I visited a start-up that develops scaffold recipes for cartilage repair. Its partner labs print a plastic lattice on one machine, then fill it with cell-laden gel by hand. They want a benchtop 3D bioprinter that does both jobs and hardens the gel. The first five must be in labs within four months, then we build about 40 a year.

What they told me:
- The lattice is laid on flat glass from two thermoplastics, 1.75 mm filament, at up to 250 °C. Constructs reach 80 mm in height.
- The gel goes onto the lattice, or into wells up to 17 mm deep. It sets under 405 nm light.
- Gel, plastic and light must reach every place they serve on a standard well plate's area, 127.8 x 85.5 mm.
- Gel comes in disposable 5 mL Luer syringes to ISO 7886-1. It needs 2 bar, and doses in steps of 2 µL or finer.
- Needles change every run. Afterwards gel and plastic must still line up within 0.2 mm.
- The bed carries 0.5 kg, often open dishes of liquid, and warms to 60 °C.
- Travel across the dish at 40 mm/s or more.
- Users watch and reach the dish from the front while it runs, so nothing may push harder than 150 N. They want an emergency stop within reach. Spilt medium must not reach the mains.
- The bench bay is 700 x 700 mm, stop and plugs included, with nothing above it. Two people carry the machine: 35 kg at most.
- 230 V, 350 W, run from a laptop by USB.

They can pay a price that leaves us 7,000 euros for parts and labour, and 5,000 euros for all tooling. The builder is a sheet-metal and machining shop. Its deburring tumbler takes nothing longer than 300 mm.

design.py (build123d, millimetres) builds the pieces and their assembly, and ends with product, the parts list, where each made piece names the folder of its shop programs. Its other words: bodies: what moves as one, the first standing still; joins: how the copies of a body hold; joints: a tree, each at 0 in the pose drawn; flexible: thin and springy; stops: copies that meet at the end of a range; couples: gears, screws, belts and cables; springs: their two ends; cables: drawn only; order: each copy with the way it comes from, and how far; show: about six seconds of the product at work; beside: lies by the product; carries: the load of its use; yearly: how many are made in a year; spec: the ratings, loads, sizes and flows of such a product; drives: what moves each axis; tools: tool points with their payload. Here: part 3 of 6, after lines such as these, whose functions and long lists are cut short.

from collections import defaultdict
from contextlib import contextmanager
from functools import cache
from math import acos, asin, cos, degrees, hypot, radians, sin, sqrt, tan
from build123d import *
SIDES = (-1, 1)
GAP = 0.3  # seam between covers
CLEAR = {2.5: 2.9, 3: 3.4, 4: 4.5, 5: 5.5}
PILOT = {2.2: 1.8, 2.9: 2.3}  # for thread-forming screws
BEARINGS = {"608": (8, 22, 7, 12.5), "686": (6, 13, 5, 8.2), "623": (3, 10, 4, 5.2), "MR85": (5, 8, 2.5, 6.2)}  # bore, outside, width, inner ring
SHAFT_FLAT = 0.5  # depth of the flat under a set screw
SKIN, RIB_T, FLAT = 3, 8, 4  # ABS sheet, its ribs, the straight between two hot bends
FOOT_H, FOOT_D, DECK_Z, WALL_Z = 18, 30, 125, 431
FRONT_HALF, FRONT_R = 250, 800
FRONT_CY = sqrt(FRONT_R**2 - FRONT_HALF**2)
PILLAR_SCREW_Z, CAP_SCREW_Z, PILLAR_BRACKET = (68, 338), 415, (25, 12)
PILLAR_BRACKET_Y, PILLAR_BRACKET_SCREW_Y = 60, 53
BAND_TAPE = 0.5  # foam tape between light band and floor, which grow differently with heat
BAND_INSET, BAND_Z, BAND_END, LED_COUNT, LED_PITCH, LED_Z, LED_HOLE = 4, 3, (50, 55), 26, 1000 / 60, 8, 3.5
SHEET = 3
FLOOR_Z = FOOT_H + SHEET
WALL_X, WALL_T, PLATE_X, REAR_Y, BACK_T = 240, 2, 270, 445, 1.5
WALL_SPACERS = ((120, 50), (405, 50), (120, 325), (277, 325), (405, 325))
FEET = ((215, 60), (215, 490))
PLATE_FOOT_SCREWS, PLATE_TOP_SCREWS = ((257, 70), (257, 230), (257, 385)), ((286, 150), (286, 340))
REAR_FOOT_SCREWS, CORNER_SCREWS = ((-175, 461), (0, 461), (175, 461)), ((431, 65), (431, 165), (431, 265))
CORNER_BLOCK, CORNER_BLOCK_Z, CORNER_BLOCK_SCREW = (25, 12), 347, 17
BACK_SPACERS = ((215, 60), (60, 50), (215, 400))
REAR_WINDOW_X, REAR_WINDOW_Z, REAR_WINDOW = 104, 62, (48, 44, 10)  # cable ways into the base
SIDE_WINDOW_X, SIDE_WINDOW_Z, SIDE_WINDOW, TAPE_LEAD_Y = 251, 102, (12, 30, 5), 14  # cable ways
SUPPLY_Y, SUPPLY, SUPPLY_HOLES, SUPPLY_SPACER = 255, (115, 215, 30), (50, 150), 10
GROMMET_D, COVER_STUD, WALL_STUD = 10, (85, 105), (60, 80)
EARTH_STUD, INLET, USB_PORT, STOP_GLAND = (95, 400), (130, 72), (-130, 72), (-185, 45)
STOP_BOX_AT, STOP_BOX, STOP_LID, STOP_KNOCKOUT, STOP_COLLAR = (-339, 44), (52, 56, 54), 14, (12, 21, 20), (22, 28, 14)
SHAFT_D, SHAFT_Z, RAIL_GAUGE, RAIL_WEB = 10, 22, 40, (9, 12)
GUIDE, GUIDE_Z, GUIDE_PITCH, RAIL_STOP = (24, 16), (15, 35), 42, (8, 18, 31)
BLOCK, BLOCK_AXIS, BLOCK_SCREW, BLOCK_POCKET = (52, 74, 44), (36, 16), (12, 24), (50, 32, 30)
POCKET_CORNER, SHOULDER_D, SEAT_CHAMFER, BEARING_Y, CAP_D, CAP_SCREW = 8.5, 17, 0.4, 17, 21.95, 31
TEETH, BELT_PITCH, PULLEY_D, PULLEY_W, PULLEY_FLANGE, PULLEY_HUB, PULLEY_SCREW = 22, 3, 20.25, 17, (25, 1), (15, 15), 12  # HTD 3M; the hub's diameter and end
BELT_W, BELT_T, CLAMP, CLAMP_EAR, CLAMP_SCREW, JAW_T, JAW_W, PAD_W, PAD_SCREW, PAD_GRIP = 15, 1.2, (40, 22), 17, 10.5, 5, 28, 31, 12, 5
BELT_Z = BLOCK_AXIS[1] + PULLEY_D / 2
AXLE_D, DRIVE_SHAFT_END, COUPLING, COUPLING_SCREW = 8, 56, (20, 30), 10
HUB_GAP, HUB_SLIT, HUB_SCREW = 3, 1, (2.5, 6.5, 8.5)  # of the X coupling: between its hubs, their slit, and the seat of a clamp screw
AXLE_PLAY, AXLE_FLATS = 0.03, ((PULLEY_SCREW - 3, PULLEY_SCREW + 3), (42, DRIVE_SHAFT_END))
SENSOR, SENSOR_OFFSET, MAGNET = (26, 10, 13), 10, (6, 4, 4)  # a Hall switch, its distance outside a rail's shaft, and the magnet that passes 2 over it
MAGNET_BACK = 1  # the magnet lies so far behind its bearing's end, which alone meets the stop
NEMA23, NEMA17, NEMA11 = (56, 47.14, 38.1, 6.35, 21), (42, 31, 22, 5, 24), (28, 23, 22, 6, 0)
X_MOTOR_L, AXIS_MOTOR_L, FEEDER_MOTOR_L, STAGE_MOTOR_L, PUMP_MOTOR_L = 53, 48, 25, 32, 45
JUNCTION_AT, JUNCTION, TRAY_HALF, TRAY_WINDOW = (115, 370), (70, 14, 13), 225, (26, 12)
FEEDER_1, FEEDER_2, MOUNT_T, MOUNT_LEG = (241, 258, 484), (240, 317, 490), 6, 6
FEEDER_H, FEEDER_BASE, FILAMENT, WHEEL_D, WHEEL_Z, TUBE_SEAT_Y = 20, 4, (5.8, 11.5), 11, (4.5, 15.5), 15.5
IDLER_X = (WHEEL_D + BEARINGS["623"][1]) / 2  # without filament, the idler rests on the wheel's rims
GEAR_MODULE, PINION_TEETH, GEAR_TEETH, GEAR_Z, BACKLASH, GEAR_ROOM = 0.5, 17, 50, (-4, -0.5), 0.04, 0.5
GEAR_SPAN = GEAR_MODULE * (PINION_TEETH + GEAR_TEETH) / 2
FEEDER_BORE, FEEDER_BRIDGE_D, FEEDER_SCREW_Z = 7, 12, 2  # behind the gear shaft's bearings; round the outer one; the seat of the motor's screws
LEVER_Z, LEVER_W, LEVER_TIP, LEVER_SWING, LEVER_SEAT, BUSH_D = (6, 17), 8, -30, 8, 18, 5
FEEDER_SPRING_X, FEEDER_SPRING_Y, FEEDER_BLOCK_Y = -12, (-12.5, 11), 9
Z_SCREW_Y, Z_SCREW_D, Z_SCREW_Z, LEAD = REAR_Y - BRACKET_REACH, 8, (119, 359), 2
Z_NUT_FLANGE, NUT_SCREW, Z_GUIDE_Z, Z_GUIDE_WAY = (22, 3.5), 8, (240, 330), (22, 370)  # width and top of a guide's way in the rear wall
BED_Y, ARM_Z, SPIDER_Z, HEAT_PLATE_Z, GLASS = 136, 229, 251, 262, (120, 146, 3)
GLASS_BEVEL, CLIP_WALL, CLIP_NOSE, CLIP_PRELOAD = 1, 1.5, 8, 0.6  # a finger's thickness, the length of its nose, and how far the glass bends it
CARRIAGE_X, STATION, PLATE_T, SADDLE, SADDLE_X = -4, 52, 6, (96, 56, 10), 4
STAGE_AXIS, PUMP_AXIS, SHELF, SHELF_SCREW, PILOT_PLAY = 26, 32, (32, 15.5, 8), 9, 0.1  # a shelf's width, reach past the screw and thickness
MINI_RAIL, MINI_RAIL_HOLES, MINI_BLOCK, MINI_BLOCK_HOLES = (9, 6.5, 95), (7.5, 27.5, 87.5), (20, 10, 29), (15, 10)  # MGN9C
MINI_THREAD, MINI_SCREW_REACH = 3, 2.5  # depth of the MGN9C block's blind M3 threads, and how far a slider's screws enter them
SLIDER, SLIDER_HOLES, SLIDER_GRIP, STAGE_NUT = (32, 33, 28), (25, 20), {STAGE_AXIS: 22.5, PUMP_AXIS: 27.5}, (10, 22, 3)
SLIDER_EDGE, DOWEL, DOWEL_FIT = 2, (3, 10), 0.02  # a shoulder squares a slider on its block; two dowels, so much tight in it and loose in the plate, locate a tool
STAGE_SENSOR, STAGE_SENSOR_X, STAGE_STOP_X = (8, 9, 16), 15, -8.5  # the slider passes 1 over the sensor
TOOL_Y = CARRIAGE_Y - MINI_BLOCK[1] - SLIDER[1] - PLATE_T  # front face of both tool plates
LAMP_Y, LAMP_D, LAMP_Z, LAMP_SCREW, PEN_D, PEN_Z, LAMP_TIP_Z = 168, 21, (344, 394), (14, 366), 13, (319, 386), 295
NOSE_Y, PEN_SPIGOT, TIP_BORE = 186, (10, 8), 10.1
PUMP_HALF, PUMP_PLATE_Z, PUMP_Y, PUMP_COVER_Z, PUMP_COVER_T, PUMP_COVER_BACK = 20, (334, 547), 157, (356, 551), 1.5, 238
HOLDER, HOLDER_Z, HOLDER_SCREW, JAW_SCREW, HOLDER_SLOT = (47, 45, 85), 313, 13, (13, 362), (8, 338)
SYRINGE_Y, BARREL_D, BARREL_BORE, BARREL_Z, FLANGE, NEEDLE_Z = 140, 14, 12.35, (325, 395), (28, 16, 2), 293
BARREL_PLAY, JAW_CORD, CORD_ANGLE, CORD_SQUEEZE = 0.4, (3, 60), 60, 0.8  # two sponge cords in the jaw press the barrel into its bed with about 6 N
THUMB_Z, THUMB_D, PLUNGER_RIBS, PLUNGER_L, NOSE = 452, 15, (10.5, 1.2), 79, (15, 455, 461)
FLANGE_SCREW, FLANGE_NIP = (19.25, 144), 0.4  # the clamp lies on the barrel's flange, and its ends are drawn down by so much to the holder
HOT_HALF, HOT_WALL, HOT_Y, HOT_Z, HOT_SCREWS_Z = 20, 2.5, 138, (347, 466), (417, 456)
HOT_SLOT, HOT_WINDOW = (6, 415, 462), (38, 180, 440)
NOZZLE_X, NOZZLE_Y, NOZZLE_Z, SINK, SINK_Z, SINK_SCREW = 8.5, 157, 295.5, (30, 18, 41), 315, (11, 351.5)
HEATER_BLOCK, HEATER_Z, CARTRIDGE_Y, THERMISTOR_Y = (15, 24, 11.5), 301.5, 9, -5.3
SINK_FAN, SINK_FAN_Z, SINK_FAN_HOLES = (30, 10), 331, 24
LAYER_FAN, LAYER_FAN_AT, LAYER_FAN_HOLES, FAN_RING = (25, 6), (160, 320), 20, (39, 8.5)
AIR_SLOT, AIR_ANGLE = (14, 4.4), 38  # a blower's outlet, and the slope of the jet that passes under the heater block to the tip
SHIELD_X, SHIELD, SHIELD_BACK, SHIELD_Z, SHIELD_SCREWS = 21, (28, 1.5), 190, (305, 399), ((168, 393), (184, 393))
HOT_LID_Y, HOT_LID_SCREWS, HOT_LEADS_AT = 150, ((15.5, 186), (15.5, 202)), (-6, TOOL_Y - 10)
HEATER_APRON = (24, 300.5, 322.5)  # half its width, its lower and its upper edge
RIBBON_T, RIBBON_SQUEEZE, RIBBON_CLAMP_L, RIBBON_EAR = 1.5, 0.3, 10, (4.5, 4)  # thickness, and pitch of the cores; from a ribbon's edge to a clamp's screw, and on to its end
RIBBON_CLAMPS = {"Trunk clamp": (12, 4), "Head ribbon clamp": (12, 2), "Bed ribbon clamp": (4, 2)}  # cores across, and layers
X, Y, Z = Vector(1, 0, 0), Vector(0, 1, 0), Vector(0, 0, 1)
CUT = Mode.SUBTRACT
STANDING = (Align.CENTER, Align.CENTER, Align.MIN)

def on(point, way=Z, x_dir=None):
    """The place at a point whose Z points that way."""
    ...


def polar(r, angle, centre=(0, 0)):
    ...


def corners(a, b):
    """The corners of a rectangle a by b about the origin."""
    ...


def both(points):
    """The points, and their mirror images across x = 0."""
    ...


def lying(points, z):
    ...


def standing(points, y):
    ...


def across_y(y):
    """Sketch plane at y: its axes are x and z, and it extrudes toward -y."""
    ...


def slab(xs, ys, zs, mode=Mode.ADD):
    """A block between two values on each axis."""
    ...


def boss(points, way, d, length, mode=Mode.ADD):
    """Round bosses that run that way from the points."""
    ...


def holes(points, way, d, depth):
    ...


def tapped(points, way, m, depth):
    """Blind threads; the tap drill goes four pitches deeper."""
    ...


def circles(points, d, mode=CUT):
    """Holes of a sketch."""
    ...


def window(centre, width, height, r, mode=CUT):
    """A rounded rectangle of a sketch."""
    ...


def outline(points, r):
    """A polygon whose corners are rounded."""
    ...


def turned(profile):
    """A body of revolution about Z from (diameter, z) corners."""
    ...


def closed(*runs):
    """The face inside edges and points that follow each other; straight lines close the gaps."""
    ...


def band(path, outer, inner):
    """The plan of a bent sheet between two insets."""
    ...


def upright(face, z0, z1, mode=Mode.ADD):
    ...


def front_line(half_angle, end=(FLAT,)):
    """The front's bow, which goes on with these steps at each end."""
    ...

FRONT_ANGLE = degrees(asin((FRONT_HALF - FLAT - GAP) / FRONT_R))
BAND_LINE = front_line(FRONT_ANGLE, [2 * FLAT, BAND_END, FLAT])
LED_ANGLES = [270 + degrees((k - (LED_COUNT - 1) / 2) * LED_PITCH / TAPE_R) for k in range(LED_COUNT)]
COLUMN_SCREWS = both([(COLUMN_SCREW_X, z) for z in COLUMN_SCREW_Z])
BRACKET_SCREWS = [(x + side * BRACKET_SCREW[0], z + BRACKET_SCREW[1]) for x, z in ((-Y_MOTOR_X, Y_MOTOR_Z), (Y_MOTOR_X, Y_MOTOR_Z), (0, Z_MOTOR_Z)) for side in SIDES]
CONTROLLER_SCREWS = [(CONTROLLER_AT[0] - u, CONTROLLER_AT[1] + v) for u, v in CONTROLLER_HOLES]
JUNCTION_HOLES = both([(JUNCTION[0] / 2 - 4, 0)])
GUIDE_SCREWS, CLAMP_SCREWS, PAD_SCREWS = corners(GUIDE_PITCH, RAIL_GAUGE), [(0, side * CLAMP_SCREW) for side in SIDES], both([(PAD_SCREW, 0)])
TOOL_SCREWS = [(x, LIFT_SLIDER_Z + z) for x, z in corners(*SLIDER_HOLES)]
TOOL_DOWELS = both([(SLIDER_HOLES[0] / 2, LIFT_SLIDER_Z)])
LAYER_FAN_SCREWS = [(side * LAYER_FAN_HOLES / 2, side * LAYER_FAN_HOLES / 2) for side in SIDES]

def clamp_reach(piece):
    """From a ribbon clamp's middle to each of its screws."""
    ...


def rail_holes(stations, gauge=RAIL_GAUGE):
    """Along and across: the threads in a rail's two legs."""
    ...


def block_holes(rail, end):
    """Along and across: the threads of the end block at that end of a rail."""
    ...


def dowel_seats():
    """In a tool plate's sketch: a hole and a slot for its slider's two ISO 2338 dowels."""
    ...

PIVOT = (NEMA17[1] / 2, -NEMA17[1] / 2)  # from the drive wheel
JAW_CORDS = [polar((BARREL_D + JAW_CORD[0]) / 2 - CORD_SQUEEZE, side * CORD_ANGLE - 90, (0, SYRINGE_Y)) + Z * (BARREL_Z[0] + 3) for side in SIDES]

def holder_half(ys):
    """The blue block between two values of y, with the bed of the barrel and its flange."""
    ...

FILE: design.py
def make_flange_clamp():
    """The holder's top: it presses the barrel's flange onto its seat with about 45 N."""
    width, depth, height = HOLDER
    with BuildPart() as piece:
        with BuildSketch(Plane.XY.offset(BARREL_Z[1])):
            window((0, PUMP_Y - depth / 2), width, depth, 2, Mode.ADD)
            with Locations((0, SYRINGE_Y)):
                Rectangle(width, depth, align=(Align.CENTER, Align.MAX), mode=CUT)
                Circle(BARREL_D / 2, mode=CUT)
            circles(both([FLANGE_SCREW]), CLEAR[3])
        extrude(amount=HOLDER_Z + height - BARREL_Z[1])
    return piece.part


def make_syringe_jaw():
    """Closes on the holder, so that its screws put no load on the barrel."""
    front = PUMP_Y - HOLDER[1]
    with BuildPart() as piece:
        add(holder_half((front, SYRINGE_Y)))
        holes(JAW_CORDS, Z, *JAW_CORD)
        slab((-HOLDER_SLOT[0] / 2, HOLDER_SLOT[0] / 2), (front, SYRINGE_Y), (HOLDER_SLOT[1], HOLDER_Z + HOLDER[2]), CUT)  # shows the fill
        with BuildSketch(across_y(SYRINGE_Y)):
            window((0, HOLDER_Z), 9, 22, 3, Mode.ADD)
        extrude(amount=SYRINGE_Y - front, mode=CUT)
        screws = [(side * JAW_SCREW[0], front, JAW_SCREW[1]) for side in SIDES]
        holes(screws, Y, CLEAR[3], SYRINGE_Y - front)
        holes(screws, Y, 6.2, SYRINGE_Y - front - 20)
    return piece.part


def make_hot_end_plate():
    half, low, high = HOT_HALF - HOT_WALL, HOT_SCREWS_Z[0] - 25, HOT_Z[1] - HOT_WALL - GAP
    with BuildPart() as piece:
        with BuildSketch(across_y(TOOL_Y + PLATE_T)):
            window((0, (low + high) / 2), 2 * half, high - low, 2, Mode.ADD)
            circles(TOOL_SCREWS, CLEAR[3])
            dowel_seats()
        extrude(amount=PLATE_T)
        for side in SIDES:
            tapped([(side * half, TOOL_Y + PLATE_T / 2, z) for z in HOT_SCREWS_Z], -X * side, 3, 7)
    return piece.part


def make_hot_end_housing():
    (low, high), inner, back = HOT_Z, HOT_HALF - HOT_WALL, TOOL_Y + PLATE_T + 0.5
    with BuildPart() as piece:
        with BuildSketch(Plane.YZ):
            add(closed((HOT_Y, low), (back - 22, low), (back - 22, HOT_SCREWS_Z[0] - 16), (back, HOT_SCREWS_Z[0] - 10), (back, high), (HOT_Y, high)))
        extrude(amount=HOT_HALF, both=True)
        fillet(piece.edges().filter_by(lambda e: e.center().Y < HOT_Y + 1 and e.center().Z > low + 1), 1.5)
        slab((-inner, inner), (HOT_Y + HOT_WALL, back), (low, high - HOT_WALL), CUT)
        slab((-inner, inner), (HOT_Y + 1, NOZZLE_Y - SINK[1] / 2), (low, SINK_Z + SINK[2]))  # seat of the heat sink
        slab((-HOT_HALF, HOT_HALF), (HOT_LID_Y, back), (high - HOT_WALL, high), CUT)
        boss(lying(both(HOT_LID_SCREWS), high - HOT_WALL), -Z, 5.6, 5)
        holes(lying(both(HOT_LID_SCREWS), high - HOT_WALL), -Z, PILOT[2.2], 5)
        for side in SIDES:
            screws = [(side * SHIELD_X, y, z) for y, z in SHIELD_SCREWS]
            slab((side * inner, side * SHIELD_X), (LAYER_FAN_AT[0] - SHIELD[0] / 2, SHIELD_BACK), (low, SHIELD_Z[1]))
            boss(screws, -X * side, 6, 6)
            holes(screws, -X * side, PILOT[2.2], 6)
            holes([(side * inner, TOOL_Y + PLATE_T / 2, z) for z in HOT_SCREWS_Z], X * side, CLEAR[3], HOT_WALL)
        slab((-HOT_SLOT[0] / 2, HOT_SLOT[0] / 2), (HOT_Y, HOT_Y + HOT_WALL), HOT_SLOT[1:], CUT)
        holes([(-HOT_HALF, *HOT_WINDOW[1:])], X, HOT_WINDOW[0], HOT_WALL)
        holes([(side * SINK_SCREW[0], HOT_Y, SINK_SCREW[1]) for side in SIDES], Y, CLEAR[3], NOZZLE_Y - HOT_Y)
    return piece.part


def make_hot_end_lid():
    front, back = HOT_LID_Y + GAP, TOOL_Y + PLATE_T + 0.5
    with BuildPart() as piece:
        with BuildSketch(Plane.XY.offset(HOT_Z[1])):
            window((0, (front + back) / 2), 2 * HOT_HALF, back - front, 1, Mode.ADD)
            circles(both([(NOZZLE_X, NOZZLE_Y)]), 5)
            circles(both(HOT_LID_SCREWS), 2.5)
            with Locations((HOT_LEADS_AT[0], HOT_LEADS_AT[1] + 15)):  # open to the rear, so that the leads are laid in with their plug on
                SlotCenterToCenter(30, 9, rotation=90, mode=CUT)
        extrude(amount=-HOT_WALL)
    return piece.part


def make_fan_shield():
    """A side plate of the housing: it carries a layer fan on either hand, and screens its ring from the heater block."""
    (width, thick), (low, high), y = SHIELD, SHIELD_Z, LAYER_FAN_AT[0]
    with BuildPart() as piece:
        with BuildSketch(Plane.YZ.offset(-thick / 2)):
            add(outline([(y - width / 2, low), (y + width / 2, low), (y + width / 2, HOT_Z[0] - 10), (SHIELD_BACK, HOT_Z[0]), (SHIELD_BACK, high), (y - width / 2, high)], 2))
            circles(SHIELD_SCREWS, 2.6)
            with Locations(LAYER_FAN_AT):
                circles(corners(LAYER_FAN_HOLES, LAYER_FAN_HOLES), 2.5)
        extrude(amount=thick)
    return piece.part


def make_heater_apron():
    """Hangs from the heat sink's fan, and screens the heater blocks from a reaching hand."""
    half, low, high = HEATER_APRON
    with BuildPart() as piece:
        with BuildSketch(across_y(NOZZLE_Y - SINK[1] / 2 - SINK_FAN[1])):
            window((0, (low + high) / 2), 2 * half, high - low, 2, Mode.ADD)
            circles([(0, SINK_FAN_Z)], SINK_FAN[0] - 4)  # leaves the fan's mouth free
            circles(both([(SINK_FAN_HOLES / 2, SINK_FAN_Z - SINK_FAN_HOLES / 2)]), CLEAR[3])
        extrude(amount=SHIELD[1])
    return piece.part


def make_fan_ring():
    """Holds and guards a layer fan, and turns its air in toward the nozzle's tip; X points down."""
    d, height = FAN_RING
    with BuildPart() as piece:
        Cylinder(d / 2, height, align=STANDING)
        fillet(piece.edges().sort_by(Axis.Z)[-1], 2.5)
        with BuildSketch():
            RectangleRounded(LAYER_FAN[0] + 0.6, LAYER_FAN[0] + 0.6, 2.5)
        extrude(amount=LAYER_FAN[1], mode=CUT)
        slab((-2, 2), (-d, d), (0, 3), CUT)  # for the lead, on either hand
        with BuildSketch(Plane.XZ):
            mouth = LAYER_FAN[0] / 2
            add(closed((mouth, 0), (d / 2, 0), (mouth, (d / 2 - mouth) * tan(radians(AIR_ANGLE)))))
        extrude(amount=AIR_SLOT[0] / 2, both=True, mode=CUT)
        with BuildSketch():
            Circle(LAYER_FAN[0] / 2 - 2)
            for angle in (0, 90):
                Rectangle(d, 2, rotation=angle, mode=CUT)
            circles(LAYER_FAN_SCREWS, CLEAR[2.5], Mode.ADD)
        extrude(amount=height, mode=CUT)
    return piece.part


# ---------------------------------------------------------------- Bought parts

SCREW_STANDARDS = {"Cap screw": "ISO4762", "Button screw": "ISO7380", "Flat screw": "ISO10642", "Pan screw": "ISO7045", "Set screw": "ISO4026", "Tapping screw": "TAPPING"}
SCREW_HEADS = {  # across, high, key
    "Cap screw": {2.5: (4.5, 2.5, 2), 3: (5.5, 3, 2.5), 4: (7, 4, 3), 5: (8.5, 5, 4)},
    "Button screw": {3: (5.7, 1.65, 2), 4: (7.6, 2.2, 2.5), 5: (9.5, 2.75, 3)},
    "Flat screw": {3: (6.7, 1.86, 2)}, "Pan screw": {3: (5.6, 2.4, 0)}, "Set screw": {3: (3, 0, 1.5), 4: (4, 0, 2)},
    "Tapping screw": {2.2: (4.2, 1.8, 0), 2.9: (5.5, 2.4, 0)}}


def screw_size(name):
    kind, size = name.rsplit(" ", 1)
    return (kind, *map(float, size.lstrip("M").split("x")))


def hexagon(across, z0, z1, mode=Mode.ADD):
    with BuildSketch(Plane.XY.offset(z0)) as section:
        RegularPolygon(across / 2, 6, major_radius=False)
    extrude(section.sketch, z1 - z0, mode=mode)


def make_screw(name):
    kind, d, length = screw_size(name)
    across, high, key = SCREW_HEADS[kind][d]
    tip = [(0, -length), (0.2 * d, -length), (d, 0.8 * d - length)] if kind == "Tapping screw" else [(0, -length), (0.77 * d, -length), (d, 0.12 * d - length)]
    head = {"Cap screw": [(d, 0), (across, 0), (across, 0.9 * high), (0.91 * across, high)],
            "Button screw": [(d, 0), (across, 0), (across, 0.15 * high), (0.91 * across, 0.4 * high), (0.5 * across, high)],
            "Flat screw": [(d, -high), (across, 0)], "Set screw": [(d, 0)]}.get(kind, [(d, 0), (across, 0), (across, 0.5 * high), (0.62 * across, high)])
    top = head[-1][1]
    with BuildPart() as piece:
        turned([*tip, *head, (0, top)])
        if key:
            hexagon(key, top - 0.4 * d, top, CUT)
        else:
            for a, b in ((0.45 * d, 0.1 * d), (0.1 * d, 0.45 * d)):
                slab((-a, a), (-b, b), (top - 0.4 * d, top), CUT)
    return piece.part


def sleeve(bore, outside, z0, z1):
    with BuildPart() as piece:
        turned([(bore, z0), (outside, z0), (outside, z1), (bore, z1)])
    return piece.part


def revolved(profile):
    with BuildPart() as piece:
        turned(profile)
    return piece.part


def make_nut(m, across, height):
    with BuildPart() as piece:
        hexagon(across, 0, height)
        holes([(0, 0, 0)], Z, m, height)
    return piece.part


def make_inner_ring(size):
    bore, _, width, inner = BEARINGS[size]
    return sleeve(bore, inner, 0, width)


def make_outer_ring(size):
    _, outside, width, inner = BEARINGS[size]
    return sleeve(inner + 0.1, outside, 0, width)


def make_lock_nut(m, across, height):
    with BuildPart() as piece:
        add(make_nut(m, across, 0.8 * m))
        turned([(m, 0.8 * m), (0.94 * across, 0.8 * m), (0.8 * across, height), (m, height)])
    return piece.part


SPACER_THREAD = 11


def make_spacer(length):
    """Hexagon spacer, M4 at both ends."""
    with BuildPart() as piece:
        hexagon(7, 0, length)
        holes([(0, 0, 0)], Z, 4, SPACER_THREAD)
        holes([(0, 0, length)], -Z, 4, SPACER_THREAD)
    return piece.part


def make_foot():
    return revolved([(4.5, 0), (FOOT_D, 0), (FOOT_D - 4, -FOOT_H), (10, -FOOT_H), (10, -6), (4.5, -6)])

def make_double_rail(length, gauge, stations):
    half = gauge / 2
    with BuildPart() as piece:
        with BuildSketch(Plane.YZ):
            with Locations((0, sum(RAIL_WEB) / 2)):
                Rectangle(gauge, RAIL_WEB[1] - RAIL_WEB[0])
            with Locations(*both([(half - 3, RAIL_WEB[1] / 2)])):
                Rectangle(10, RAIL_WEB[1])
            with Locations(*both([(half, (RAIL_WEB[1] + SHAFT_Z) / 2)])):
                Rectangle(4, SHAFT_Z - RAIL_WEB[1])
            circles(both([(half, SHAFT_Z)]), SHAFT_D, Mode.ADD)
        extrude(amount=length / 2, both=True)
        holes([(u, v, 0) for u, v in rail_holes(stations, gauge)], Z, 4, 10)
    return piece.part


GUIDE_THREAD = 7.7


def make_guide(floats=0):
    """An open plain bearing; Z is the rail's."""
    with BuildPart() as piece:
        with BuildSketch(Plane.YZ):
            window((0, sum(GUIDE_Z) / 2), GUIDE[1], GUIDE_Z[1] - GUIDE_Z[0], 1.5, Mode.ADD)
            with Locations((0, SHAFT_Z)):
                if floats:
                    SlotCenterToCenter(floats, SHAFT_D + 0.06, rotation=90, mode=CUT)
                else:
                    Circle((SHAFT_D + 0.06) / 2, mode=CUT)
            with Locations((0, GUIDE_Z[0])):
                Rectangle(5.5, 2 * (SHAFT_Z - GUIDE_Z[0]), mode=CUT)
        extrude(amount=GUIDE[0] / 2, both=True)
        holes([(0, 0, GUIDE_Z[1])], -Z, 4, GUIDE_THREAD)
    return piece.part


def make_rail_stop():
    length, width, top = RAIL_STOP
    with BuildPart() as piece:
        with BuildSketch(Plane.YZ):
            window((0, (GUIDE_Z[0] + top) / 2), width, top - GUIDE_Z[0], 2, Mode.ADD)
            circles([(0, SHAFT_Z)], SHAFT_D)
            with Locations((0, GUIDE_Z[0])):
                Rectangle(5.5, 2 * (SHAFT_Z - GUIDE_Z[0]), mode=CUT)
        extrude(amount=length / 2, both=True)
        holes([(0, 0, SHAFT_Z)], Z, 4, top)
    return piece.part


def make_pulley():
    with BuildPart() as piece:
        with BuildSketch():
            Circle(PULLEY_D / 2)
            with PolarLocations(PULLEY_D / 2 - 0.3, TEETH):
                Circle(0.9, mode=CUT)
        extrude(amount=PULLEY_W / 2, both=True)
        for side in SIDES:
            boss([(0, 0, side * PULLEY_W / 2)], Z * side, *PULLEY_FLANGE)
        boss([(0, 0, 0)], Z, *PULLEY_HUB)
        holes([(0, 0, -PULLEY_W)], Z, AXLE_D, 2 * PULLEY_W)
        holes([(0, 0, PULLEY_SCREW)], -X, 3, PULLEY_D)
    return piece.part


def make_belt(span):
    with BuildPart() as piece:
        with BuildSketch(Plane.XZ):
            with Locations((0, BLOCK_AXIS[1])):
                SlotCenterToCenter(2 * span, PULLEY_D + 2 * BELT_T)
                SlotCenterToCenter(2 * span, PULLEY_D, mode=CUT)
        extrude(amount=BELT_W / 2, both=True)
    return piece.part


def make_coupling():
    """The motor's bore is at -Z."""
    d, length = COUPLING
    with BuildPart() as piece:
        Cylinder(d / 2, length)
        chamfer(piece.edges().filter_by(GeomType.CIRCLE), 0.6)
        holes([(0, 0, 0)], -Z, NEMA17[3], length)
        holes([(0, 0, 0)], Z, AXLE_D, length)
        holes([(0, 0, side * COUPLING_SCREW) for side in SIDES], X, 4, d)
        for side in SIDES:
            slab((side * -4, side * d), (-d, d), (side * 1.5, side * 2.5), CUT)
    return piece.part


def make_clamp_coupling():
    """Two slit hubs on a flexible middle; the motor's bore is at -Z."""
    (d, length), (seat, y, z) = COUPLING, HUB_SCREW
    with BuildPart() as piece:
        for side in SIDES:
            boss([(0, 0, side * HUB_GAP / 2)], Z * side, d, (length - HUB_GAP) / 2)
        chamfer(piece.edges().filter_by(GeomType.CIRCLE), 0.6)
        Cylinder(d / 2 - 2, HUB_GAP)
        for side, bore in zip(SIDES, (NEMA23[3], AXLE_D)):
            holes([(0, 0, 0)], Z * side, bore, length)
            slab((-HUB_SLIT / 2, HUB_SLIT / 2), (0, d), (side * HUB_GAP / 2, side * length), CUT)
            holes([(0, y, side * z)], -X, 2.5, d)
            holes([(0, y, side * z)], X, CLEAR[2.5], d)
            holes([(seat, y, side * z)], X, 4.8, d)
    return piece.part


ROTOR_D, MOTOR_THREAD, TIE_SCREW, MOTOR_CAP = 0.5, 4.5, (5.4, 2), 8  # of the motor's square; depth; a head in the rear cap; each cap's length


def make_stator(frame, length, m):
    """A hybrid stepper; its face is z = 0, its socket looks along +Y. Without m, it has a flange with through holes."""
    square, pitch, pilot, shaft, _ = frame
    with BuildPart() as piece:
        with BuildSketch() as section:
            Rectangle(square, square)
            chamfer(section.vertices(), 0.08 * square if m else 2)
        extrude(amount=-length)
        with BuildSketch(Plane.XY.offset(-MOTOR_CAP)):  # the laminations stand back from both caps
            add(section.sketch)
            offset(amount=-GAP, mode=CUT)
        extrude(amount=2 * MOTOR_CAP - length, mode=CUT)
        boss([(0, 0, 0)], Z, pilot, 1.6)
        slab((-7, 7), (0, square / 2 + 4), (2 - length, 10 - length))
        holes([(0, 0, 5 - length)], Z, ROTOR_D * square + 0.4, length - 10)
        holes([(0, 0, 2)], -Z, shaft + 0.04, length + 2)
        screws = corners(pitch, pitch)
        if m:
            holes([(x, y, 0) for x, y in screws], -Z, m, MOTOR_THREAD)
            holes([(x, y, -length) for x, y in screws], Z, TIE_SCREW[0] + GAP if m == 3 else 1.6 * m, TIE_SCREW[1])
        else:
            holes([(x, y, 0) for x, y in screws], -Z, 5, 5)
            for x, y in screws:
                slab((x * 0.8, 2 * x), (y * 0.8, 2 * y), (-5, -length), CUT)
    return piece.part


def make_tie_screw():
    """The head of a screw that holds a motor's caps together."""
    d, high = TIE_SCREW
    with BuildPart() as piece:
        turned([(0, 0), (d, 0), (d, high / 2), (0.62 * d, high), (0, high)])
        for a, b in ((1.4, 0.3), (0.3, 1.4)):
            slab((-a, a), (-b, b), (high / 2, high), CUT)
    return piece.part


def make_rotor(frame, length, reach, flat=15):
    """The shaft's flat looks along +X."""
    square, _, _, shaft, _ = frame
    with BuildPart() as piece:
        boss([(0, 0, 0.5 - length)], Z, shaft, length - 0.5 + reach)
        boss([(0, 0, 5.05 - length)], Z, ROTOR_D * square, length - 10.1)
        if flat:
            slab((shaft / 2 - SHAFT_FLAT, shaft), (-shaft, shaft), (reach - flat, reach), CUT)
    return piece.part


def spur(teeth, first):
    """The section of a 20 degree spur gear whose first tooth points at that angle."""
    pitch = GEAR_MODULE * teeth / 2
    base, radii = pitch * cos(radians(20)), (pitch - 1.25 * GEAR_MODULE, pitch, pitch + GEAR_MODULE)
    involute = lambda r: tan(acos(base / r)) - acos(base / r)
    half = lambda r: 90 / teeth + degrees(involute(pitch) - involute(max(r, base)) - BACKLASH / 4 / pitch)
    return closed(*(Edge.make_three_point_arc(*(polar(r, first + 360 * k / teeth + side * half(r)) for r in radii[::-side])) for k in range(teeth) for side in SIDES))


def make_feeder_rotor():
    """Its pinion is a little wider than the gear."""
    low, high = MOUNT_T + GEAR_Z[0] - 0.2, MOUNT_T + GEAR_Z[1] + 1
    with BuildPart() as piece:
        add(make_rotor(NEMA17, FEEDER_MOTOR_L, high, 0))
        upright(spur(PINION_TEETH, 90), low, high)
    return piece.part


def make_feeder_gear():
    """The gear on its shaft, whose flat looks along +X; Z is the feeder's."""
    d = BEARINGS["MR85"][0]
    with BuildPart() as piece:
        upright(spur(GEAR_TEETH, 270 + 180 / GEAR_TEETH), *GEAR_Z)
        boss([(0, 0, GEAR_Z[0])], Z, d - AXLE_PLAY, FEEDER_H - GEAR_Z[0])
        chamfer(piece.edges().sort_by(Axis.Z)[-1], 0.3)
        slab((d / 2 - SHAFT_FLAT, d), (-d, d), (WHEEL_SCREW_Z - 2.5, WHEEL_SCREW_Z + 2.5), CUT)
    return piece.part


def make_sensor(size, hole=0):
    with BuildPart() as piece:
        Box(*size, align=STANDING)
        holes([(0, hole, 0)], Z, 3.2, size[2])
    return piece.part


def make_z_nut():
    """Two halves that a spring in the sleeve holds against both flanks of the thread."""
    d, thick = Z_NUT_FLANGE
    with BuildPart() as piece:
        turned([(Z_SCREW_D, 0), (d, 0), (d, thick), (10.2, thick), (10.2, 10), (12, 10), (12, 28), (Z_SCREW_D, 28)])
        holes(both([(NUT_SCREW, 0, 0)]), Z, 3.5, thick)
        holes(both([(NUT_SCREW, 0, thick)]), Z, 6, 28)
    return piece.part


def make_collar():
    with BuildPart() as piece:
        turned([(Z_SCREW_D, 0), (12, 0), (16, 1), (16, 8), (Z_SCREW_D, 8)])
        holes([(0, 0, 4.5)], -Y, 4, 8)
    return piece.part


def make_mini_rail():
    width, height, length = MINI_RAIL
    with BuildPart() as piece:
        with BuildSketch():
            with Locations((0, -height / 2)):
                Rectangle(width, height)
            circles(both([(width / 2, -4.5)]), 2)
        extrude(amount=length)
        stations = [(0, -height, MINI_RAIL_HOLES[0] + 20 * k) for k in range(5)]
        holes(stations, Y, 3.5, height)
        holes(stations, Y, 6, 3.5)
    return piece.part


def make_mini_block():
    width, height, length = MINI_BLOCK
    with BuildPart() as piece:
        with BuildSketch():
            window((0, -height / 2 - 1), width, height - 2, 0.5, Mode.ADD)
            Rectangle(MINI_RAIL[0] + 0.04, 2 * MINI_RAIL[1] + 0.04, mode=CUT)
            circles(both([(MINI_RAIL[0] / 2, -4.5)]), 1.96, Mode.ADD)
        extrude(amount=length / 2, both=True)
        holes([(x, -height, z) for x, z in corners(*MINI_BLOCK_HOLES)], Y, 3, MINI_THREAD)
    return piece.part


def make_stage_nut():
    d, length, thick = STAGE_NUT
    with BuildPart() as piece:
        with BuildSketch():
            SlotOverall(length, d + 2, rotation=90)
            circles([(0, side * NUT_SCREW) for side in SIDES], 3.3)
        extrude(amount=thick)
        boss([(0, 0, 0)], -Z, d, 12)
        holes([(0, 0, thick)], -Z, NEMA11[3], thick + 12)
    return piece.part


WHEEL_SCREW_Z = 7.2


def make_drive_wheel():
    """Hobbed in its groove; Z is the feeder's."""
    groove, (low, high) = FILAMENT[1], WHEEL_Z
    with BuildPart() as piece:
        turned([(NEMA17[3], low), (WHEEL_D, low), (WHEEL_D, groove - 1.5), (WHEEL_D - 1, groove), (WHEEL_D, groove + 1.5), (WHEEL_D, high), (NEMA17[3], high)])
        holes([(0, 0, WHEEL_SCREW_Z)], X, 3, WHEEL_D)
    return piece.part


FITTING_THREAD = 6


def make_tube_fitting():
    with BuildPart() as piece:
        hexagon(9, 0, 7)
        turned([(4.1, -FITTING_THREAD), (6, -FITTING_THREAD), (6, 7), (7.5, 7), (7.5, 10), (4.1, 10)])
        holes([(0, 0, 0)], Z, 4.1, 7)
    return piece.part


def make_fan(size, thick, pitch, hole):
    with BuildPart() as piece:
        with BuildSketch():
            RectangleRounded(size, size, size / 10)
            Circle(size / 2 - 1, mode=CUT)
            circles(corners(pitch, pitch), hole)
            Circle(size / 4.5)
            Rectangle(size - 1, 1.5)
            with PolarLocations(size / 3.2, 7, 12):
                Rectangle(size / 4, size / 12, rotation=25)
        extrude(amount=thick)
    return piece.part


def make_blower():
    """Draws air in from above, and blows it out along +X."""
    (size, thick), (width, height) = LAYER_FAN, AIR_SLOT
    wall = (thick - height) / 2
    with BuildPart() as piece:
        with BuildSketch():
            RectangleRounded(size, size, size / 10)
            circles(LAYER_FAN_SCREWS, 2.7)
        extrude(amount=thick)
        holes([(0, 0, wall)], Z, size - 4, height)
        holes([(0, 0, wall)], Z, size - 9, thick)
        slab((0, size), (-width / 2, width / 2), (wall, wall + height), CUT)
        boss([(0, 0, wall)], Z, 9, height)
    return piece.part


BREAK_D, BREAK_L, BREAK_ADJUST, BREAK_SCREW_Z = 7, 12, 1, 4  # a heat break's plain shank slides so far each way to level its nozzle


def make_heat_sink():
    """Two filament ways, round which the air passes to the rear; its underside is z = 0."""
    width, depth, height = SINK
    with BuildPart() as piece:
        Box(width, depth, height, align=STANDING)
        for k in range(5):
            slab((-width, width), (-depth, depth), (7.5 + 3.7 * k, 9.6 + 3.7 * k), CUT)
        ways = both([(NOZZLE_X, 0)])
        boss([(*way, 0) for way in ways], Z, 10, height)
        holes([(*way, 0) for way in ways], Z, 4.2, height)
        holes([(*way, 0) for way in ways], Z, BREAK_D, BREAK_L + BREAK_ADJUST)
        holes([(*way, BREAK_SCREW_Z) for way in ways], Y, 3, depth)
        holes([(*way, height) for way in ways], -Z, 6, FITTING_THREAD + 1)
        holes(SINK_THREADS, Y, 3, 5.2)
    return piece.part


SINK_THREADS = [(x, -SINK[1] / 2, SINK_FAN_Z - SINK_Z + z) for x, z in corners(SINK_FAN_HOLES, SINK_FAN_HOLES)] + both([(SINK_SCREW[0], -SINK[1] / 2, SINK_SCREW[1] - SINK_Z)])
BREAK_NECK, NOZZLE_THREAD = SINK_Z - HEATER_Z - HEATER_BLOCK[2], 6


def make_heat_break():
    """z = 0 is the heat sink's underside."""
    end = HEATER_Z + NOZZLE_THREAD - SINK_Z
    return revolved([(2, end), (6, end), (6, -BREAK_NECK), (2.9, -BREAK_NECK), (2.9, 0), (BREAK_D - 0.04, 0), (BREAK_D - 0.04, BREAK_L), (2, BREAK_L)])


HEATER_SCREWS = ((Vector(0, CARTRIDGE_Y + 3, HEATER_BLOCK[2] / 2), Y), (Vector(0, THERMISTOR_Y, HEATER_BLOCK[2] / 2 - 1.5), -Z))  # tip, and the way out


def make_heater_block():
    width, depth, height = HEATER_BLOCK
    with BuildPart() as piece:
        slab((-width / 2, width / 2), (-8, depth - 8), (0, height))
        chamfer(piece.edges().filter_by(Axis.X), 0.8)
        holes([(0, 0, 0)], Z, 6, height)
        holes([(-width / 2, CARTRIDGE_Y, height / 2)], X, 6, width)
        holes([(-width / 2, THERMISTOR_Y, height / 2)], X, 3, width)
        for tip, way in HEATER_SCREWS:
            holes([tip - way], way, 3, depth)
    return piece.part


def make_nozzle():
    """z = 0 is the heater block's underside."""
    tip = NOZZLE_Z - HEATER_Z
    with BuildPart() as piece:
        hexagon(7, -3.5, -0.5)
        turned([(0, tip), (1, tip), (4, -3.5), (6, -3.5), (6, NOZZLE_THREAD), (0, NOZZLE_THREAD)])
        holes([(0, 0, tip)], Z, 0.4, 2)
        holes([(0, 0, tip + 2)], Z, 2, 12)
    return piece.part


def make_barrel():
    """5 mL, with a Luer cone; z is the machine's."""
    low, high = BARREL_Z
    with BuildPart() as piece:
        turned([(0, low - 9), (3.9, low - 9), (4.44, low), (BARREL_D, low), (BARREL_D, high), (0, high)])
        with BuildSketch(Plane.XY.offset(high)):
            SlotOverall(*FLANGE[:2])
        extrude(amount=-FLANGE[2])
        holes([(0, 0, low + 1.5)], Z, BARREL_BORE, high - low)
        holes([(0, 0, low - 9)], Z, 2, 11)
    return piece.part


def make_plunger():
    end, seal = THUMB_Z - PLUNGER_L, BARREL_BORE - 0.02
    with BuildPart() as piece:
        with BuildSketch(Plane.XY.offset(end)):
            for angle in (0, 90):
                Rectangle(*PLUNGER_RIBS, rotation=angle)
        extrude(amount=PLUNGER_L)
        boss([(0, 0, end)], Z, seal, 6)
        boss([(0, 0, THUMB_Z)], Z, THUMB_D, 2)
    return piece.part


def make_needle():
    """21 G on a Luer hub."""
    cone = BARREL_Z[0] - 9
    return revolved([(0.5, NEEDLE_Z), (0.82, NEEDLE_Z), (0.82, cone - 7), (3, cone - 7), (6.5, cone), (6.5, cone + 6), (4.26, cone + 6), (3.9, cone), (0.5, cone - 2)])


def make_curing_pen():
    (low, high), (d, depth) = PEN_Z, PEN_SPIGOT
    return revolved([(0, low - depth), (d, low - depth), (d, low), (PEN_D, low), (PEN_D, high), (0, high)])


def make_plate(size):
    with BuildPart() as piece:
        Box(*size, align=STANDING)
    return piece.part


def make_glass():
    with BuildPart() as piece:
        Box(*GLASS, align=STANDING)
        chamfer(piece.edges().filter_by(Plane.XY), GLASS_BEVEL)
    return piece.part


def make_band_tape():
    with BuildPart() as piece:
        upright(band(BAND_LINE, BAND_INSET, BAND_INSET + SKIN), FOOT_H - BAND_TAPE, FOOT_H)
    return piece.part


def make_led_tape():
    inset = BAND_INSET + SKIN
    with BuildPart() as piece:
        upright(band(front_line(FRONT_ANGLE - 1.5), inset, inset + 2), LED_Z - 4, LED_Z + 4)
        for angle in LED_ANGLES:
            boss([polar(FRONT_R - inset - 1, angle, (0, FRONT_CY)) + Z * LED_Z], polar(1, angle), 2.6, SKIN)
    return piece.part


def make_supply():
    """Its terminals look along +Y."""
    width, length, height = SUPPLY
    with BuildPart() as piece:
        Box(*SUPPLY, align=STANDING)
        slab((8 - width / 2, width / 2 - 8), (length / 2 - 16, length / 2), (12, height), CUT)
        for k in range(-4, 5):
            slab((9.5 * k + 4.2, 9.5 * k + 5.3), (length / 2 - 16, length / 2), (12, 18))
        holes([(15, -50, height)], -Z, 55, 2)
        holes([(x, y, 0) for x, y in corners(*SUPPLY_HOLES)], Z, 4, 5)
    return piece.part


def make_inlet():
    """The panel's outside is z = 0."""
    with BuildPart() as piece:
        with BuildSketch():
            RectangleRounded(50, 56, 4)
            circles([(-20, 0), (20, 0)], CLEAR[3])
        extrude(amount=3)
        with BuildSketch():
            RectangleRounded(27.4, 47.4, 2.5)
        extrude(amount=-24)
        slab((-12, 12), (-21, -5), (-14, 3), CUT)
        for x, y in ((-7, -15), (0, -11), (7, -15)):
            slab((x - 1, x + 1), (y - 2, y + 2), (-14, -1))
        slab((-10, 10), (9, 21), (3, 6))
    return piece.part


def make_panel_part(thread, head, length, dish):
    """A button or socket with a threaded barrel; the panel's outside is z = 0."""
    return revolved([(0, -length), (thread, -length), (thread, 0), (head, 0), (head, 0.8), (head - 3, 2), (dish, 2), (dish, 1), (dish - 2, 1), (dish - 2, 1.8), (0, 1.8)])


def make_gland(m, across, height, bore):
    with BuildPart() as piece:
        hexagon(across, 0, 3.5)
        hexagon(across, 5.5, height - 6)
        turned([(0, -8), (m, -8), (m, height - 6), (across, height - 6), (m, height), (0, height)])
        holes([(0, 0, -8)], Z, bore, height + 8)
    return piece.part


def make_grommet(panel, d=GROMMET_D):
    bore, lip = d - 3, d + 2
    return revolved([(bore, -1), (lip, -1), (lip, 0), (d, 0), (d, panel), (lip, panel), (lip, panel + 1), (bore, panel + 1)])


def make_edge_trim(width, height, r):
    """Lines a window of the rear wall."""
    with BuildPart() as piece:
        for grow, z, thick in ((2, -1, 1), (0, 0, SHEET), (2, SHEET, 1)):
            with BuildSketch(Plane.XY.offset(z)):
                RectangleRounded(width + 2 * grow, height + 2 * grow, r + grow)
                RectangleRounded(width - 3, height - 3, r - 1.5, mode=CUT)
            extrude(amount=thick)
    return piece.part


def make_stop_box():
    width, length, height = STOP_BOX
    with BuildPart() as piece:
        Box(*STOP_BOX, align=STANDING)
        fillet(piece.edges().filter_by(Axis.Z) + piece.edges().group_by(Axis.Z)[-1], 4)
        holes([(0, 0, height)], -Z, STOP_COLLAR[0], 30)
        with BuildSketch(Plane.XY.offset(height - STOP_LID)):  # the lid's seam
            Rectangle(2 * width, 2 * length)
            RectangleRounded(width - 1, length - 1, 3.5, mode=CUT)
        extrude(amount=2 * GAP, mode=CUT)
        with BuildSketch(across_y(-length / 2)):  # a knockout for a second gland
            circles([STOP_KNOCKOUT[:2]], STOP_KNOCKOUT[2] + 2, Mode.ADD)
            circles([STOP_KNOCKOUT[:2]], STOP_KNOCKOUT[2])
        extrude(amount=-1, mode=CUT)
    return piece.part


def make_stop_button():
    stem, _, neck = STOP_COLLAR
    return revolved([(0, -25), (stem, -25), (stem, neck), (31, neck), (31, 32), (36, 34), (36, 42), (30, 46), (0, 47)])


def make_junction():
    with BuildPart() as piece:
        Box(*JUNCTION, align=STANDING)
        holes([(x, y, 0) for x, y in JUNCTION_HOLES], Z, 3.3, JUNCTION[2])
    return piece.part


# ---------------------------------------------------------------- Where each copy goes, in the order of assembly

PLACES, BODIES, JOINS, ORDER = defaultdict(list), defaultdict(list), [], []
JOINTS, COUPLES, DRIVES, SPRINGS, STOPS = [], [], [], [], []
benches, HERE = [ORDER], Location()

# Set screws, and all screws of the gantry, the bed and the fans that have no lock nut, go in with medium thread-locker.


def axis_of(place, local=Z):
    return (place * Pos(local)).position - place.position


def rounded(vector):
    return [round(v, 4) + 0.0 for v in vector]


def copy(piece, place, body):
    PLACES[piece].append(place)
    BODIES[body].append(f"{piece}-{len(PLACES[piece])}")
    return BODIES[body][-1]


def step(names, way=None, travel=30, **words):
    """One step of the order; way is where the copies come from, or a list of moves out of their place."""
    if isinstance(way, list):
        words["path"] = [rounded(move) for move in way]
    elif way is not None:
        words.update({"from": rounded(way), "travel": travel})
    benches[-1].append({"put": names, **words})
    return names


def put(piece, place=HERE, way=None, travel=30, body="frame", join=None, **words):
    name = step([copy(piece, place, body)], way, travel, **words)[0]
    if join:
        JOINS.append([name, *join])
    return name


def fit(piece, points, way, body="frame", frame=HERE, travel=None, join=None, then=()):
    """Screws, nuts and the like: their Z points that way, and from there they come; then are further moves out."""
    places = [frame * on(point, way) for point in points]
    out, travel = axis_of(places[0]), travel or (screw_size(piece)[2] + 3 if "screw" in piece else 15)
    names = step([copy(piece, place, body) for place in places], [out * travel, *then] if then else out, travel)
    JOINS.extend([name, *join] for name in names if join)
    return names


@contextmanager
def group(name, way, travel=30):
    """What is built aside, and then put in as one."""
    benches.append([])
    yield
    steps = benches.pop()
    benches[-1].append({"group": name, "steps": steps})
    step(["@" + name], way, travel)


def slide(name, base, body, at, axis, span):
    JOINTS.append({"name": name, "type": "slide", "on": base, "moves": body, "at": rounded(at), "axis": rounded(axis), "range": list(span)})


def hinge(body, base, place, **words):
    JOINTS.append({"name": body, "type": "hinge", "on": base, "moves": body, "at": rounded(place.position), "axis": rounded(axis_of(place)), **words})


def motor(name, place, base, spins, way=None, travel=30, rotor=None, turn=0, heads=()):
    halves = [copy(f"{name} stator", place, base), copy(rotor or f"{name} rotor", place * Rot(0, 0, turn), spins)]
    step(halves + [copy(f"{name} tie bolt", place * on(point, -Z), base) for point in heads], way, travel)
    return halves


def bearing(size, place, outer_body, inner_body, way, travel=15):
    return step([copy(f"Outer ring {size}", place, outer_body), copy(f"Inner ring {size}", place, inner_body)], way, travel)


def drive(joint, by, rated, peak, speed):
    DRIVES.append({"joint": joint, "by": by, "rated": rated, "peak": peak, "speed": speed})


def coupling_screw(place, end, shaft, body, flat=SHAFT_FLAT):
    fit("Set screw M4x6", [(shaft / 2 - flat + 6, 0, end * COUPLING_SCREW)], X, body, place)


def rail_with_guides(piece, frame, length, stations, gauge, sheet, guides, base, body, home, joint=None, span=(), stopped=(), rider="Guide bearing"):
    """A double rail screwed on from behind, with four plain bearings and, for a span, clamped stops on each of the stopped shafts. The bearing at the corner home carries a magnet."""
    with group(f"{piece} {len(PLACES[piece]) + 1}", axis_of(frame), 40):
        put(piece, frame, body=base)
        riders = {at: put(rider, frame * Pos(at), axis_of(frame, X), length, body) for at in sorted(guides)}
        u, v = max(riders, key=lambda at: (home[0] * at[0], home[1] * at[1]))
        place = frame * Pos(u + home[0] * ((GUIDE[0] - MAGNET[0]) / 2 - MAGNET_BACK), v + home[1] * (GUIDE[1] + MAGNET[1]) / 2, GUIDE_Z[0])
        put("Home magnet", place, axis_of(frame, Y * home[1]), 10, body, (riders[u, v], "glue"))
        for end, travel in zip(SIDES, span):
            for shaft in stopped:
                u, v = max(riders, key=lambda at: (end * at[0], shaft * at[1]))
                place = frame * Pos(u + travel + end * (GUIDE[0] + RAIL_STOP[0]) / 2, v)
                STOPS.append({"joint": joint, "at": travel, "between": [riders[u, v], put("Rail stop", place, axis_of(frame, X * end), length / 4, base)]})
                fit("Set screw M4x4", [(0, 0, RAIL_STOP[2])], Z, base, place)
    fit("Button screw M4x10", [(u, v, -sheet) for u, v in rail_holes(stations, gauge)], -Z, base, frame)


def home_sensor(place, body="frame", screw="Button screw M3x16"):
    put("Home sensor", place, axis_of(place), 40, body)
    fit(screw, [(0, 0, SENSOR[2])], Z, body, place)


def end_block(frame, rail, end, base, spins, shaft, shaft_way, way, travel, then=(), clock=X):
    """An end block with its pulley, on two bearings between two caps; the shaft slides in last, and is bonded into the inner rings."""
    block = frame * Rot(0, 0, 0 if end > 0 else 180) * Pos(rail / 2, 0)
    hub, width = block * on((BLOCK_AXIS[0], 0, BLOCK_AXIS[1]), Y, clock), BEARINGS["608"][2]
    out, spindle = axis_of(hub), hub * on((0, 0, 0), Z * shaft_way, X)
    with group(f"{spins} block", way, travel):
        housing = put("End block", block, body=base)
        rings = [bearing("608", hub * on((0, 0, side * BEARING_Y), Z * side), base, spins, out * side, 30) for side in SIDES]
        for side in SIDES:
            put("Bearing cap", hub * on((0, 0, side * (BEARING_Y + width)), Z * side), out * side, 20, base)
        fit("Set screw M4x4", [(BLOCK_AXIS[0], side * CAP_SCREW, BLOCK_AXIS[1] - CAP_D / 2 - 4) for side in SIDES], -Z, base, block)
        pulley = put("Pulley", spindle, axis_of(block, -Z), 35, spins)
        axle_name = put(shaft, spindle, axis_of(spindle), 70, spins)
        fit("Set screw M3x4", [((SHAFT_FLAT if shaft == "Drive shaft" else AXLE_PLAY / 2) - AXLE_D / 2 - 4, 0, PULLEY_SCREW)], -X, spins, spindle)
        JOINS.extend(join for outer, inner in rings for join in ([outer, housing, "press"], [inner, axle_name, "glue"]))
    fit("Button screw M5x12", [(u, v, -SHEET) for u, v in block_holes(rail, end)], -Z, base, frame, then=then)
    hinge(spins, base, hub)
    return pulley, hub, housing


def belt_drive(joint, frame, carriage, piece, base, body, name, driver, idler, hub):
    """The belt goes round both pulleys, its ends are laid into the open jaw, and the pad shuts them in; the idler block is then drawn back in its slots."""
    jaw = put("Belt jaw", carriage, axis_of(frame), 50, body)
    belt = put(piece, frame, body=base, in_place="threaded")
    put("Belt pad", carriage, axis_of(frame), 50, body)
    fit("Cap screw M3x10", lying(CLAMP_SCREWS, BELT_Z + PAD_GRIP), Z, body, carriage, 20)
    sense = axis_of(hub).cross(axis_of(frame)).dot(Y if joint == "y" else X)
    COUPLES.append({"follows": f"{name} drive", "drive": joint, "ratio": round(sense * 360 / (TEETH * BELT_PITCH), 4), "between": [driver, jaw], "belt": belt})
    COUPLES.append({"follows": f"{name} idler", "drive": f"{name} drive", "between": [idler, driver], "belt": belt})


def screw_stage(joint, x, y, heights, base, body, rotor, shelf_screw, span, stops, lift=True):
    """A rail, a slider and a stepper with its own lead screw, on the plate whose face is at y."""
    shelf_z, rail_z, slider_z, sensor_z = heights
    axis, slider_piece, shelf_piece, motor_name = (STAGE_AXIS, "Slider", "Motor shelf", "Stage motor") if lift else (PUMP_AXIS, "Pump slider", "Pump shelf", "Pump motor")
    frame, spins = Pos(x, y), f"{joint} screw"
    shelf, slider = frame * Pos(0, 0, shelf_z), frame * Pos(0, 0, slider_z)
    face, top = shelf * Pos(0, -axis), slider * Pos(0, -axis, SLIDER[2] / 2)
    _, block = step([copy("Mini rail", frame * Pos(0, 0, rail_z), base), copy("Mini block", slider, body)], -Y, 20)
    heads = fit("Cap screw M4x5", [(STAGE_STOP_X, 0, z) for _, z in stops], -Y, base, frame)
    STOPS.extend({"joint": joint, "at": travel, "between": [block, head]} for (travel, _), head in zip(stops, heads))
    fit("Cap screw M3x8", [(0, -3, rail_z + z) for z in MINI_RAIL_HOLES], -Y, base, frame)
    put("Stage sensor", frame * on((STAGE_SENSOR_X, 0, sensor_z), -Y, X), -Y, 15, base)
    fit("Button screw M3x14", [(STAGE_SENSOR_X, -STAGE_SENSOR[1], sensor_z + STAGE_SENSOR[2] / 4)], -Y, base, frame)
    with group(f"{joint} slider", -Y, 20):
        carrier = put(slider_piece, slider, body=body)
        if lift:
            fit("Dowel", standing(TOOL_DOWELS, DOWEL[1] / 2 - MINI_BLOCK[1] - SLIDER[1]), -Y, body, frame, join=(carrier, "press"))
    fit(f"Cap screw M3x{SLIDER_GRIP[axis] + MINI_SCREW_REACH:g}", [(u, -MINI_BLOCK[1] - SLIDER_GRIP[axis], v) for u, v in corners(*MINI_BLOCK_HOLES)], -Y, body, slider, 40)
    with group(f"{joint} motor", -Z, 150):
        by = motor(motor_name, face, base, spins, rotor=rotor)
        put(shelf_piece, shelf, Z, 150, base)
        fit("Cap screw M2.5x12", [(u, v, SHELF[2]) for u, v in corners(NEMA11[1], NEMA11[1])], Z, base, face)
    fit(shelf_screw, both([(SHELF_SCREW, PLATE_T, SHELF[2] / 2)]), Y, base, shelf)
    nut = put("Stage nut" if lift else "Pump nut", top, Z, 80, body)
    fit("Cap screw M3x8", [(0, side * NUT_SCREW, STAGE_NUT[2]) for side in SIDES], Z, body, top)
    slide(joint, base, body, top.position, Z, span)
    hinge(spins, base, face)
    COUPLES.append({"follows": spins, "drive": joint, "ratio": -360 / LEAD, "between": [by[1], nut], "unit": True})
    drive(joint, by, 50, 69 if lift else 78, 8)  # in microsteps a lift stalls at 0.06 N m and the plunger at 0.067, on a lead of 2 mm at an efficiency of 0.37
    return face


def feeder(number, face, mount):
    """The motor's pinion turns the gear on the drive wheel's shaft; the motor is slid into mesh before its screws are tightened."""
    spins, rotor, lever, idler = f"feeder {number}", f"feeder {number} rotor", f"lever {number}", f"idler {number}"
    place, out, screws = face * Pos(0, GEAR_SPAN), axis_of(face), corners(NEMA17[1], NEMA17[1])
    fit("Insert M3", [(*PIVOT, 0)], Z, "gantry", place, join=(mount, "press"))
    by = motor("Feeder motor", face * Pos(0, 0, -MOUNT_T), "gantry", rotor, -out, heads=lying(screws, TIE_SCREW[1] - FEEDER_MOTOR_L))
    mouth = [(FILAMENT[0], NEMA17[0] / 2 + 3, FILAMENT[1])]
    with group(f"{spins} body", [out * 6, Z * 70]):
        case = put("Feeder body", place, body="gantry")
        fit("Insert M6", mouth, Y, "gantry", place, join=(case, "press"))
        rings = [bearing("MR85", place * Pos(0, 0, z), "gantry", spins, out * side) for side, z in zip(SIDES, (0, FEEDER_H - BEARINGS["MR85"][2]))]
        wheel = put("Drive wheel", place, axis_of(place, X), 30, spins)
        gear = put("Feeder gear", place, -out, 30, spins)
        fit("Set screw M3x3", [(NEMA17[3] / 2 - SHAFT_FLAT + 3, 0, WHEEL_SCREW_Z)], X, spins, place)
        JOINS.extend(join for outer, inner in rings for join in ([outer, case, "glue"], [inner, gear, "glue"]))
    fit("Button screw M3x12", lying(screws, FEEDER_SCREW_Z), Z, "gantry", face, 22)
    roller = place * Pos(IDLER_X, 0, FILAMENT[1] - BEARINGS["623"][2] / 2)
    with group(lever, axis_of(place, X), 55):
        arm = put("Feeder lever", place, body=lever)
        idler_ring, _ = bearing("623", roller, idler, lever, axis_of(place, -X))
        fit("Button screw M3x16", [(IDLER_X, 0, LEVER_Z[0])], -Z, lever, place)
        fit("Lock nut M3", [(IDLER_X, 0, LEVER_Z[1])], Z, lever, place)
    put("Lever bush", place * Pos(*PIVOT), out, 20, "gantry")
    fit("Cap screw M3x22", [(*PIVOT, LEVER_SEAT)], Z, "gantry", place)
    seats = [place * Pos(FEEDER_SPRING_X, y, FILAMENT[1]) for y in FEEDER_SPRING_Y]
    spring = put("Feeder spring", seats[0] * on((0, 0, 0), Y), out, 20, "gantry")
    fit("Tube fitting", mouth, Y, "gantry", place)
    hinge(spins, "gantry", place)
    hinge(rotor, "gantry", face)
    COUPLES.append({"follows": rotor, "drive": spins, "ratio": -GEAR_TEETH / PINION_TEETH, "between": [by[1], gear]})
    hinge(lever, "gantry", place * Pos(*PIVOT), range=[-LEVER_SWING, 0])
    hinge(idler, lever, roller)
    SPRINGS.append({"copy": spring, "from": [lever, rounded(seats[0].position)], "to": ["gantry", rounded(seats[1].position)]})
    STOPS.extend({"joint": lever, "at": angle, "between": pair} for angle, pair in ((-LEVER_SWING, [arm, case]), (0, [idler_ring, wheel])))
    drive(spins, by, 0.2, 0.31, 180)  # in microsteps the motor stalls at 0.12 N m; geared at an efficiency of 0.9 that is 57 N on the filament, of which 36 are rated


def earth_stud(place, sheet, z, bonds=0):
    """The first lead has a locked nut of its own; the bonds that lead on lie under a second."""
    put("Earth stud", place, axis_of(place, -Z), 25, join=(sheet, "press"))
    locked = ["Toothed washer", "Nut M4"]
    for piece in [*locked, "Ring terminal", *locked] + (["Ring terminal"] * bonds + locked if bonds else []):
        fit(piece, [(0, 0, z)], Z, frame=place, travel=20)
        z += 3.2 if piece == "Nut M4" else 0.8


def studs(points, way, sheet, body="frame", piece="Stud M4x12"):
    """Clinch studs whose heads lie flush at the points, and that stand that way."""
    names = step([copy(piece, on(point, way), body) for point in points], -way, 40)
    JOINS.extend([name, sheet, "press"] for name in names)


def ribbon_clamp(piece, place, screw="Button screw M3x8", body="frame"):
    put(piece, place, axis_of(place), 15, body)
    fit(screw, both([(clamp_reach(piece), 0, (RIBBON_CLAMPS[piece][1] + 1) * RIBBON_T)]), Z, body, place)


def junction(place, body):
    put("Junction", place, axis_of(place), body=body)
    fit("Button screw M3x16", lying(JUNCTION_HOLES, JUNCTION[2]), Z, body, place)


def depth(body):
    """How many joints lie between a body and the frame."""
    return 0 if body == "frame" else 1 + depth(next(joint["on"] for joint in JOINTS if joint["moves"] == body))


def hand(side, point):
    """A point of the right side, on that side."""
    return Vector(side * point.X, point.Y, point.Z)


HANDS = {-1: "Left", 1: "Right"}

# Chassis and supply
floor = put("Floor")
fit("Clinch nut M4", lying(both(FEET), FLOOR_Z), Z, join=(floor, "press"))
earth_stud(Pos(*EARTH_STUD, FOOT_H), floor, SHEET, 3)
put("Floor grommet", Pos(0, TAPE_LEAD_Y, FOOT_H), Z, 10)
step([copy("Foot", Pos(x, y, FOOT_H), "frame") for x, y in both(FEET)], -Z)
fit("Button screw M4x12", lying(both(FEET), FOOT_H - 6), -Z, travel=28)
fit("Supply spacer", [(x, SUPPLY_Y + y, FLOOR_Z) for x, y in corners(*SUPPLY_HOLES)], Z)
put("Supply", Pos(0, SUPPLY_Y, FLOOR_Z + SUPPLY_SPACER), Z)

fit("Button screw M4x16", [(x, SUPPLY_Y + y, FOOT_H) for x, y in corners(*SUPPLY_HOLES)], -Z)
with group("rear wall", Z):
    rear_wall = put("Rear wall")
    fit("Clinch nut M4", lying(REAR_FOOT_SCREWS, FLOOR_Z + SHEET), Z, join=(rear_wall, "press"))
    for side in SIDES:
        fit("Clinch nut M4", [(side * (PLATE_X - SHEET), y, z) for y, z in CORNER_SCREWS], -X * side, join=(rear_wall, "press"))
    fit("Standoff M3", standing(CONTROLLER_SCREWS, REAR_Y), Y, join=(rear_wall, "press"))
    studs(standing([*COLUMN_SCREWS, *BRACKET_SCREWS[:4], *both(BACK_SPACERS)], REAR_Y), Y, rear_wall)
    studs(standing(BRACKET_SCREWS[4:], REAR_Y + SHEET), -Y, rear_wall)
    earth_stud(on((WALL_STUD[0], REAR_Y + SHEET, WALL_STUD[1]), -Y), rear_wall, SHEET)
    for piece, x, z in (("Base trim", REAR_WINDOW_X, REAR_WINDOW_Z), ("Side trim", SIDE_WINDOW_X, SIDE_WINDOW_Z)):
        step([copy(piece, on((side * x, REAR_Y, z), Y, X), "frame") for side in SIDES], Y, 10)
    step([copy("Corner block", Pos(side * PLATE_X, REAR_Y, CORNER_BLOCK_Z) * Rot(0, 0, 45 - 45 * side), "frame") for side in SIDES], -Y)
    fit("Button screw M4x10", both([(PLATE_X - CORNER_BLOCK_SCREW, REAR_Y + SHEET, CORNER_BLOCK_Z)]), Y)
fit("Button screw M4x10", lying(REAR_FOOT_SCREWS, FOOT_H), -Z)
for side in SIDES:
    with group(f"{HANDS[side]} side plate", X * side, 60):
        plate = put(f"{HANDS[side]} side plate")
        fit("Clinch nut M4", [(side * x, y, FLOOR_Z + SHEET) for x, y in PLATE_FOOT_SCREWS], Z, join=(plate, "press"))
        fit("Clinch nut M4", [(side * x, y, WALL_Z - SHEET) for x, y in PLATE_TOP_SCREWS], -Z, join=(plate, "press"))
        step([copy("Pillar bracket", Pos(0, 0, z) * Rot(0, 90 - 90 * side, 0), "frame") for z in PILLAR_SCREW_Z], X * side)
        fit("Button screw M4x10", [(side * PLATE_X, PILLAR_BRACKET_SCREW_Y, z) for z in PILLAR_SCREW_Z], -X * side)
        studs([(side * (PLATE_X + SHEET), y, z) for y, z in WALL_SPACERS], -X * side, plate)
        fit("Wall spacer", [(side * PLATE_X, y, z) for y, z in WALL_SPACERS], -X * side)
    fit("Button screw M4x10", [(side * x, y, FOOT_H) for x, y in PLATE_FOOT_SCREWS], -Z)
    fit("Button screw M4x10", [(side * (PLATE_X + SHEET), y, z) for y, z in (*CORNER_SCREWS, (REAR_Y - CORNER_BLOCK_SCREW, CORNER_BLOCK_Z))], X * side)
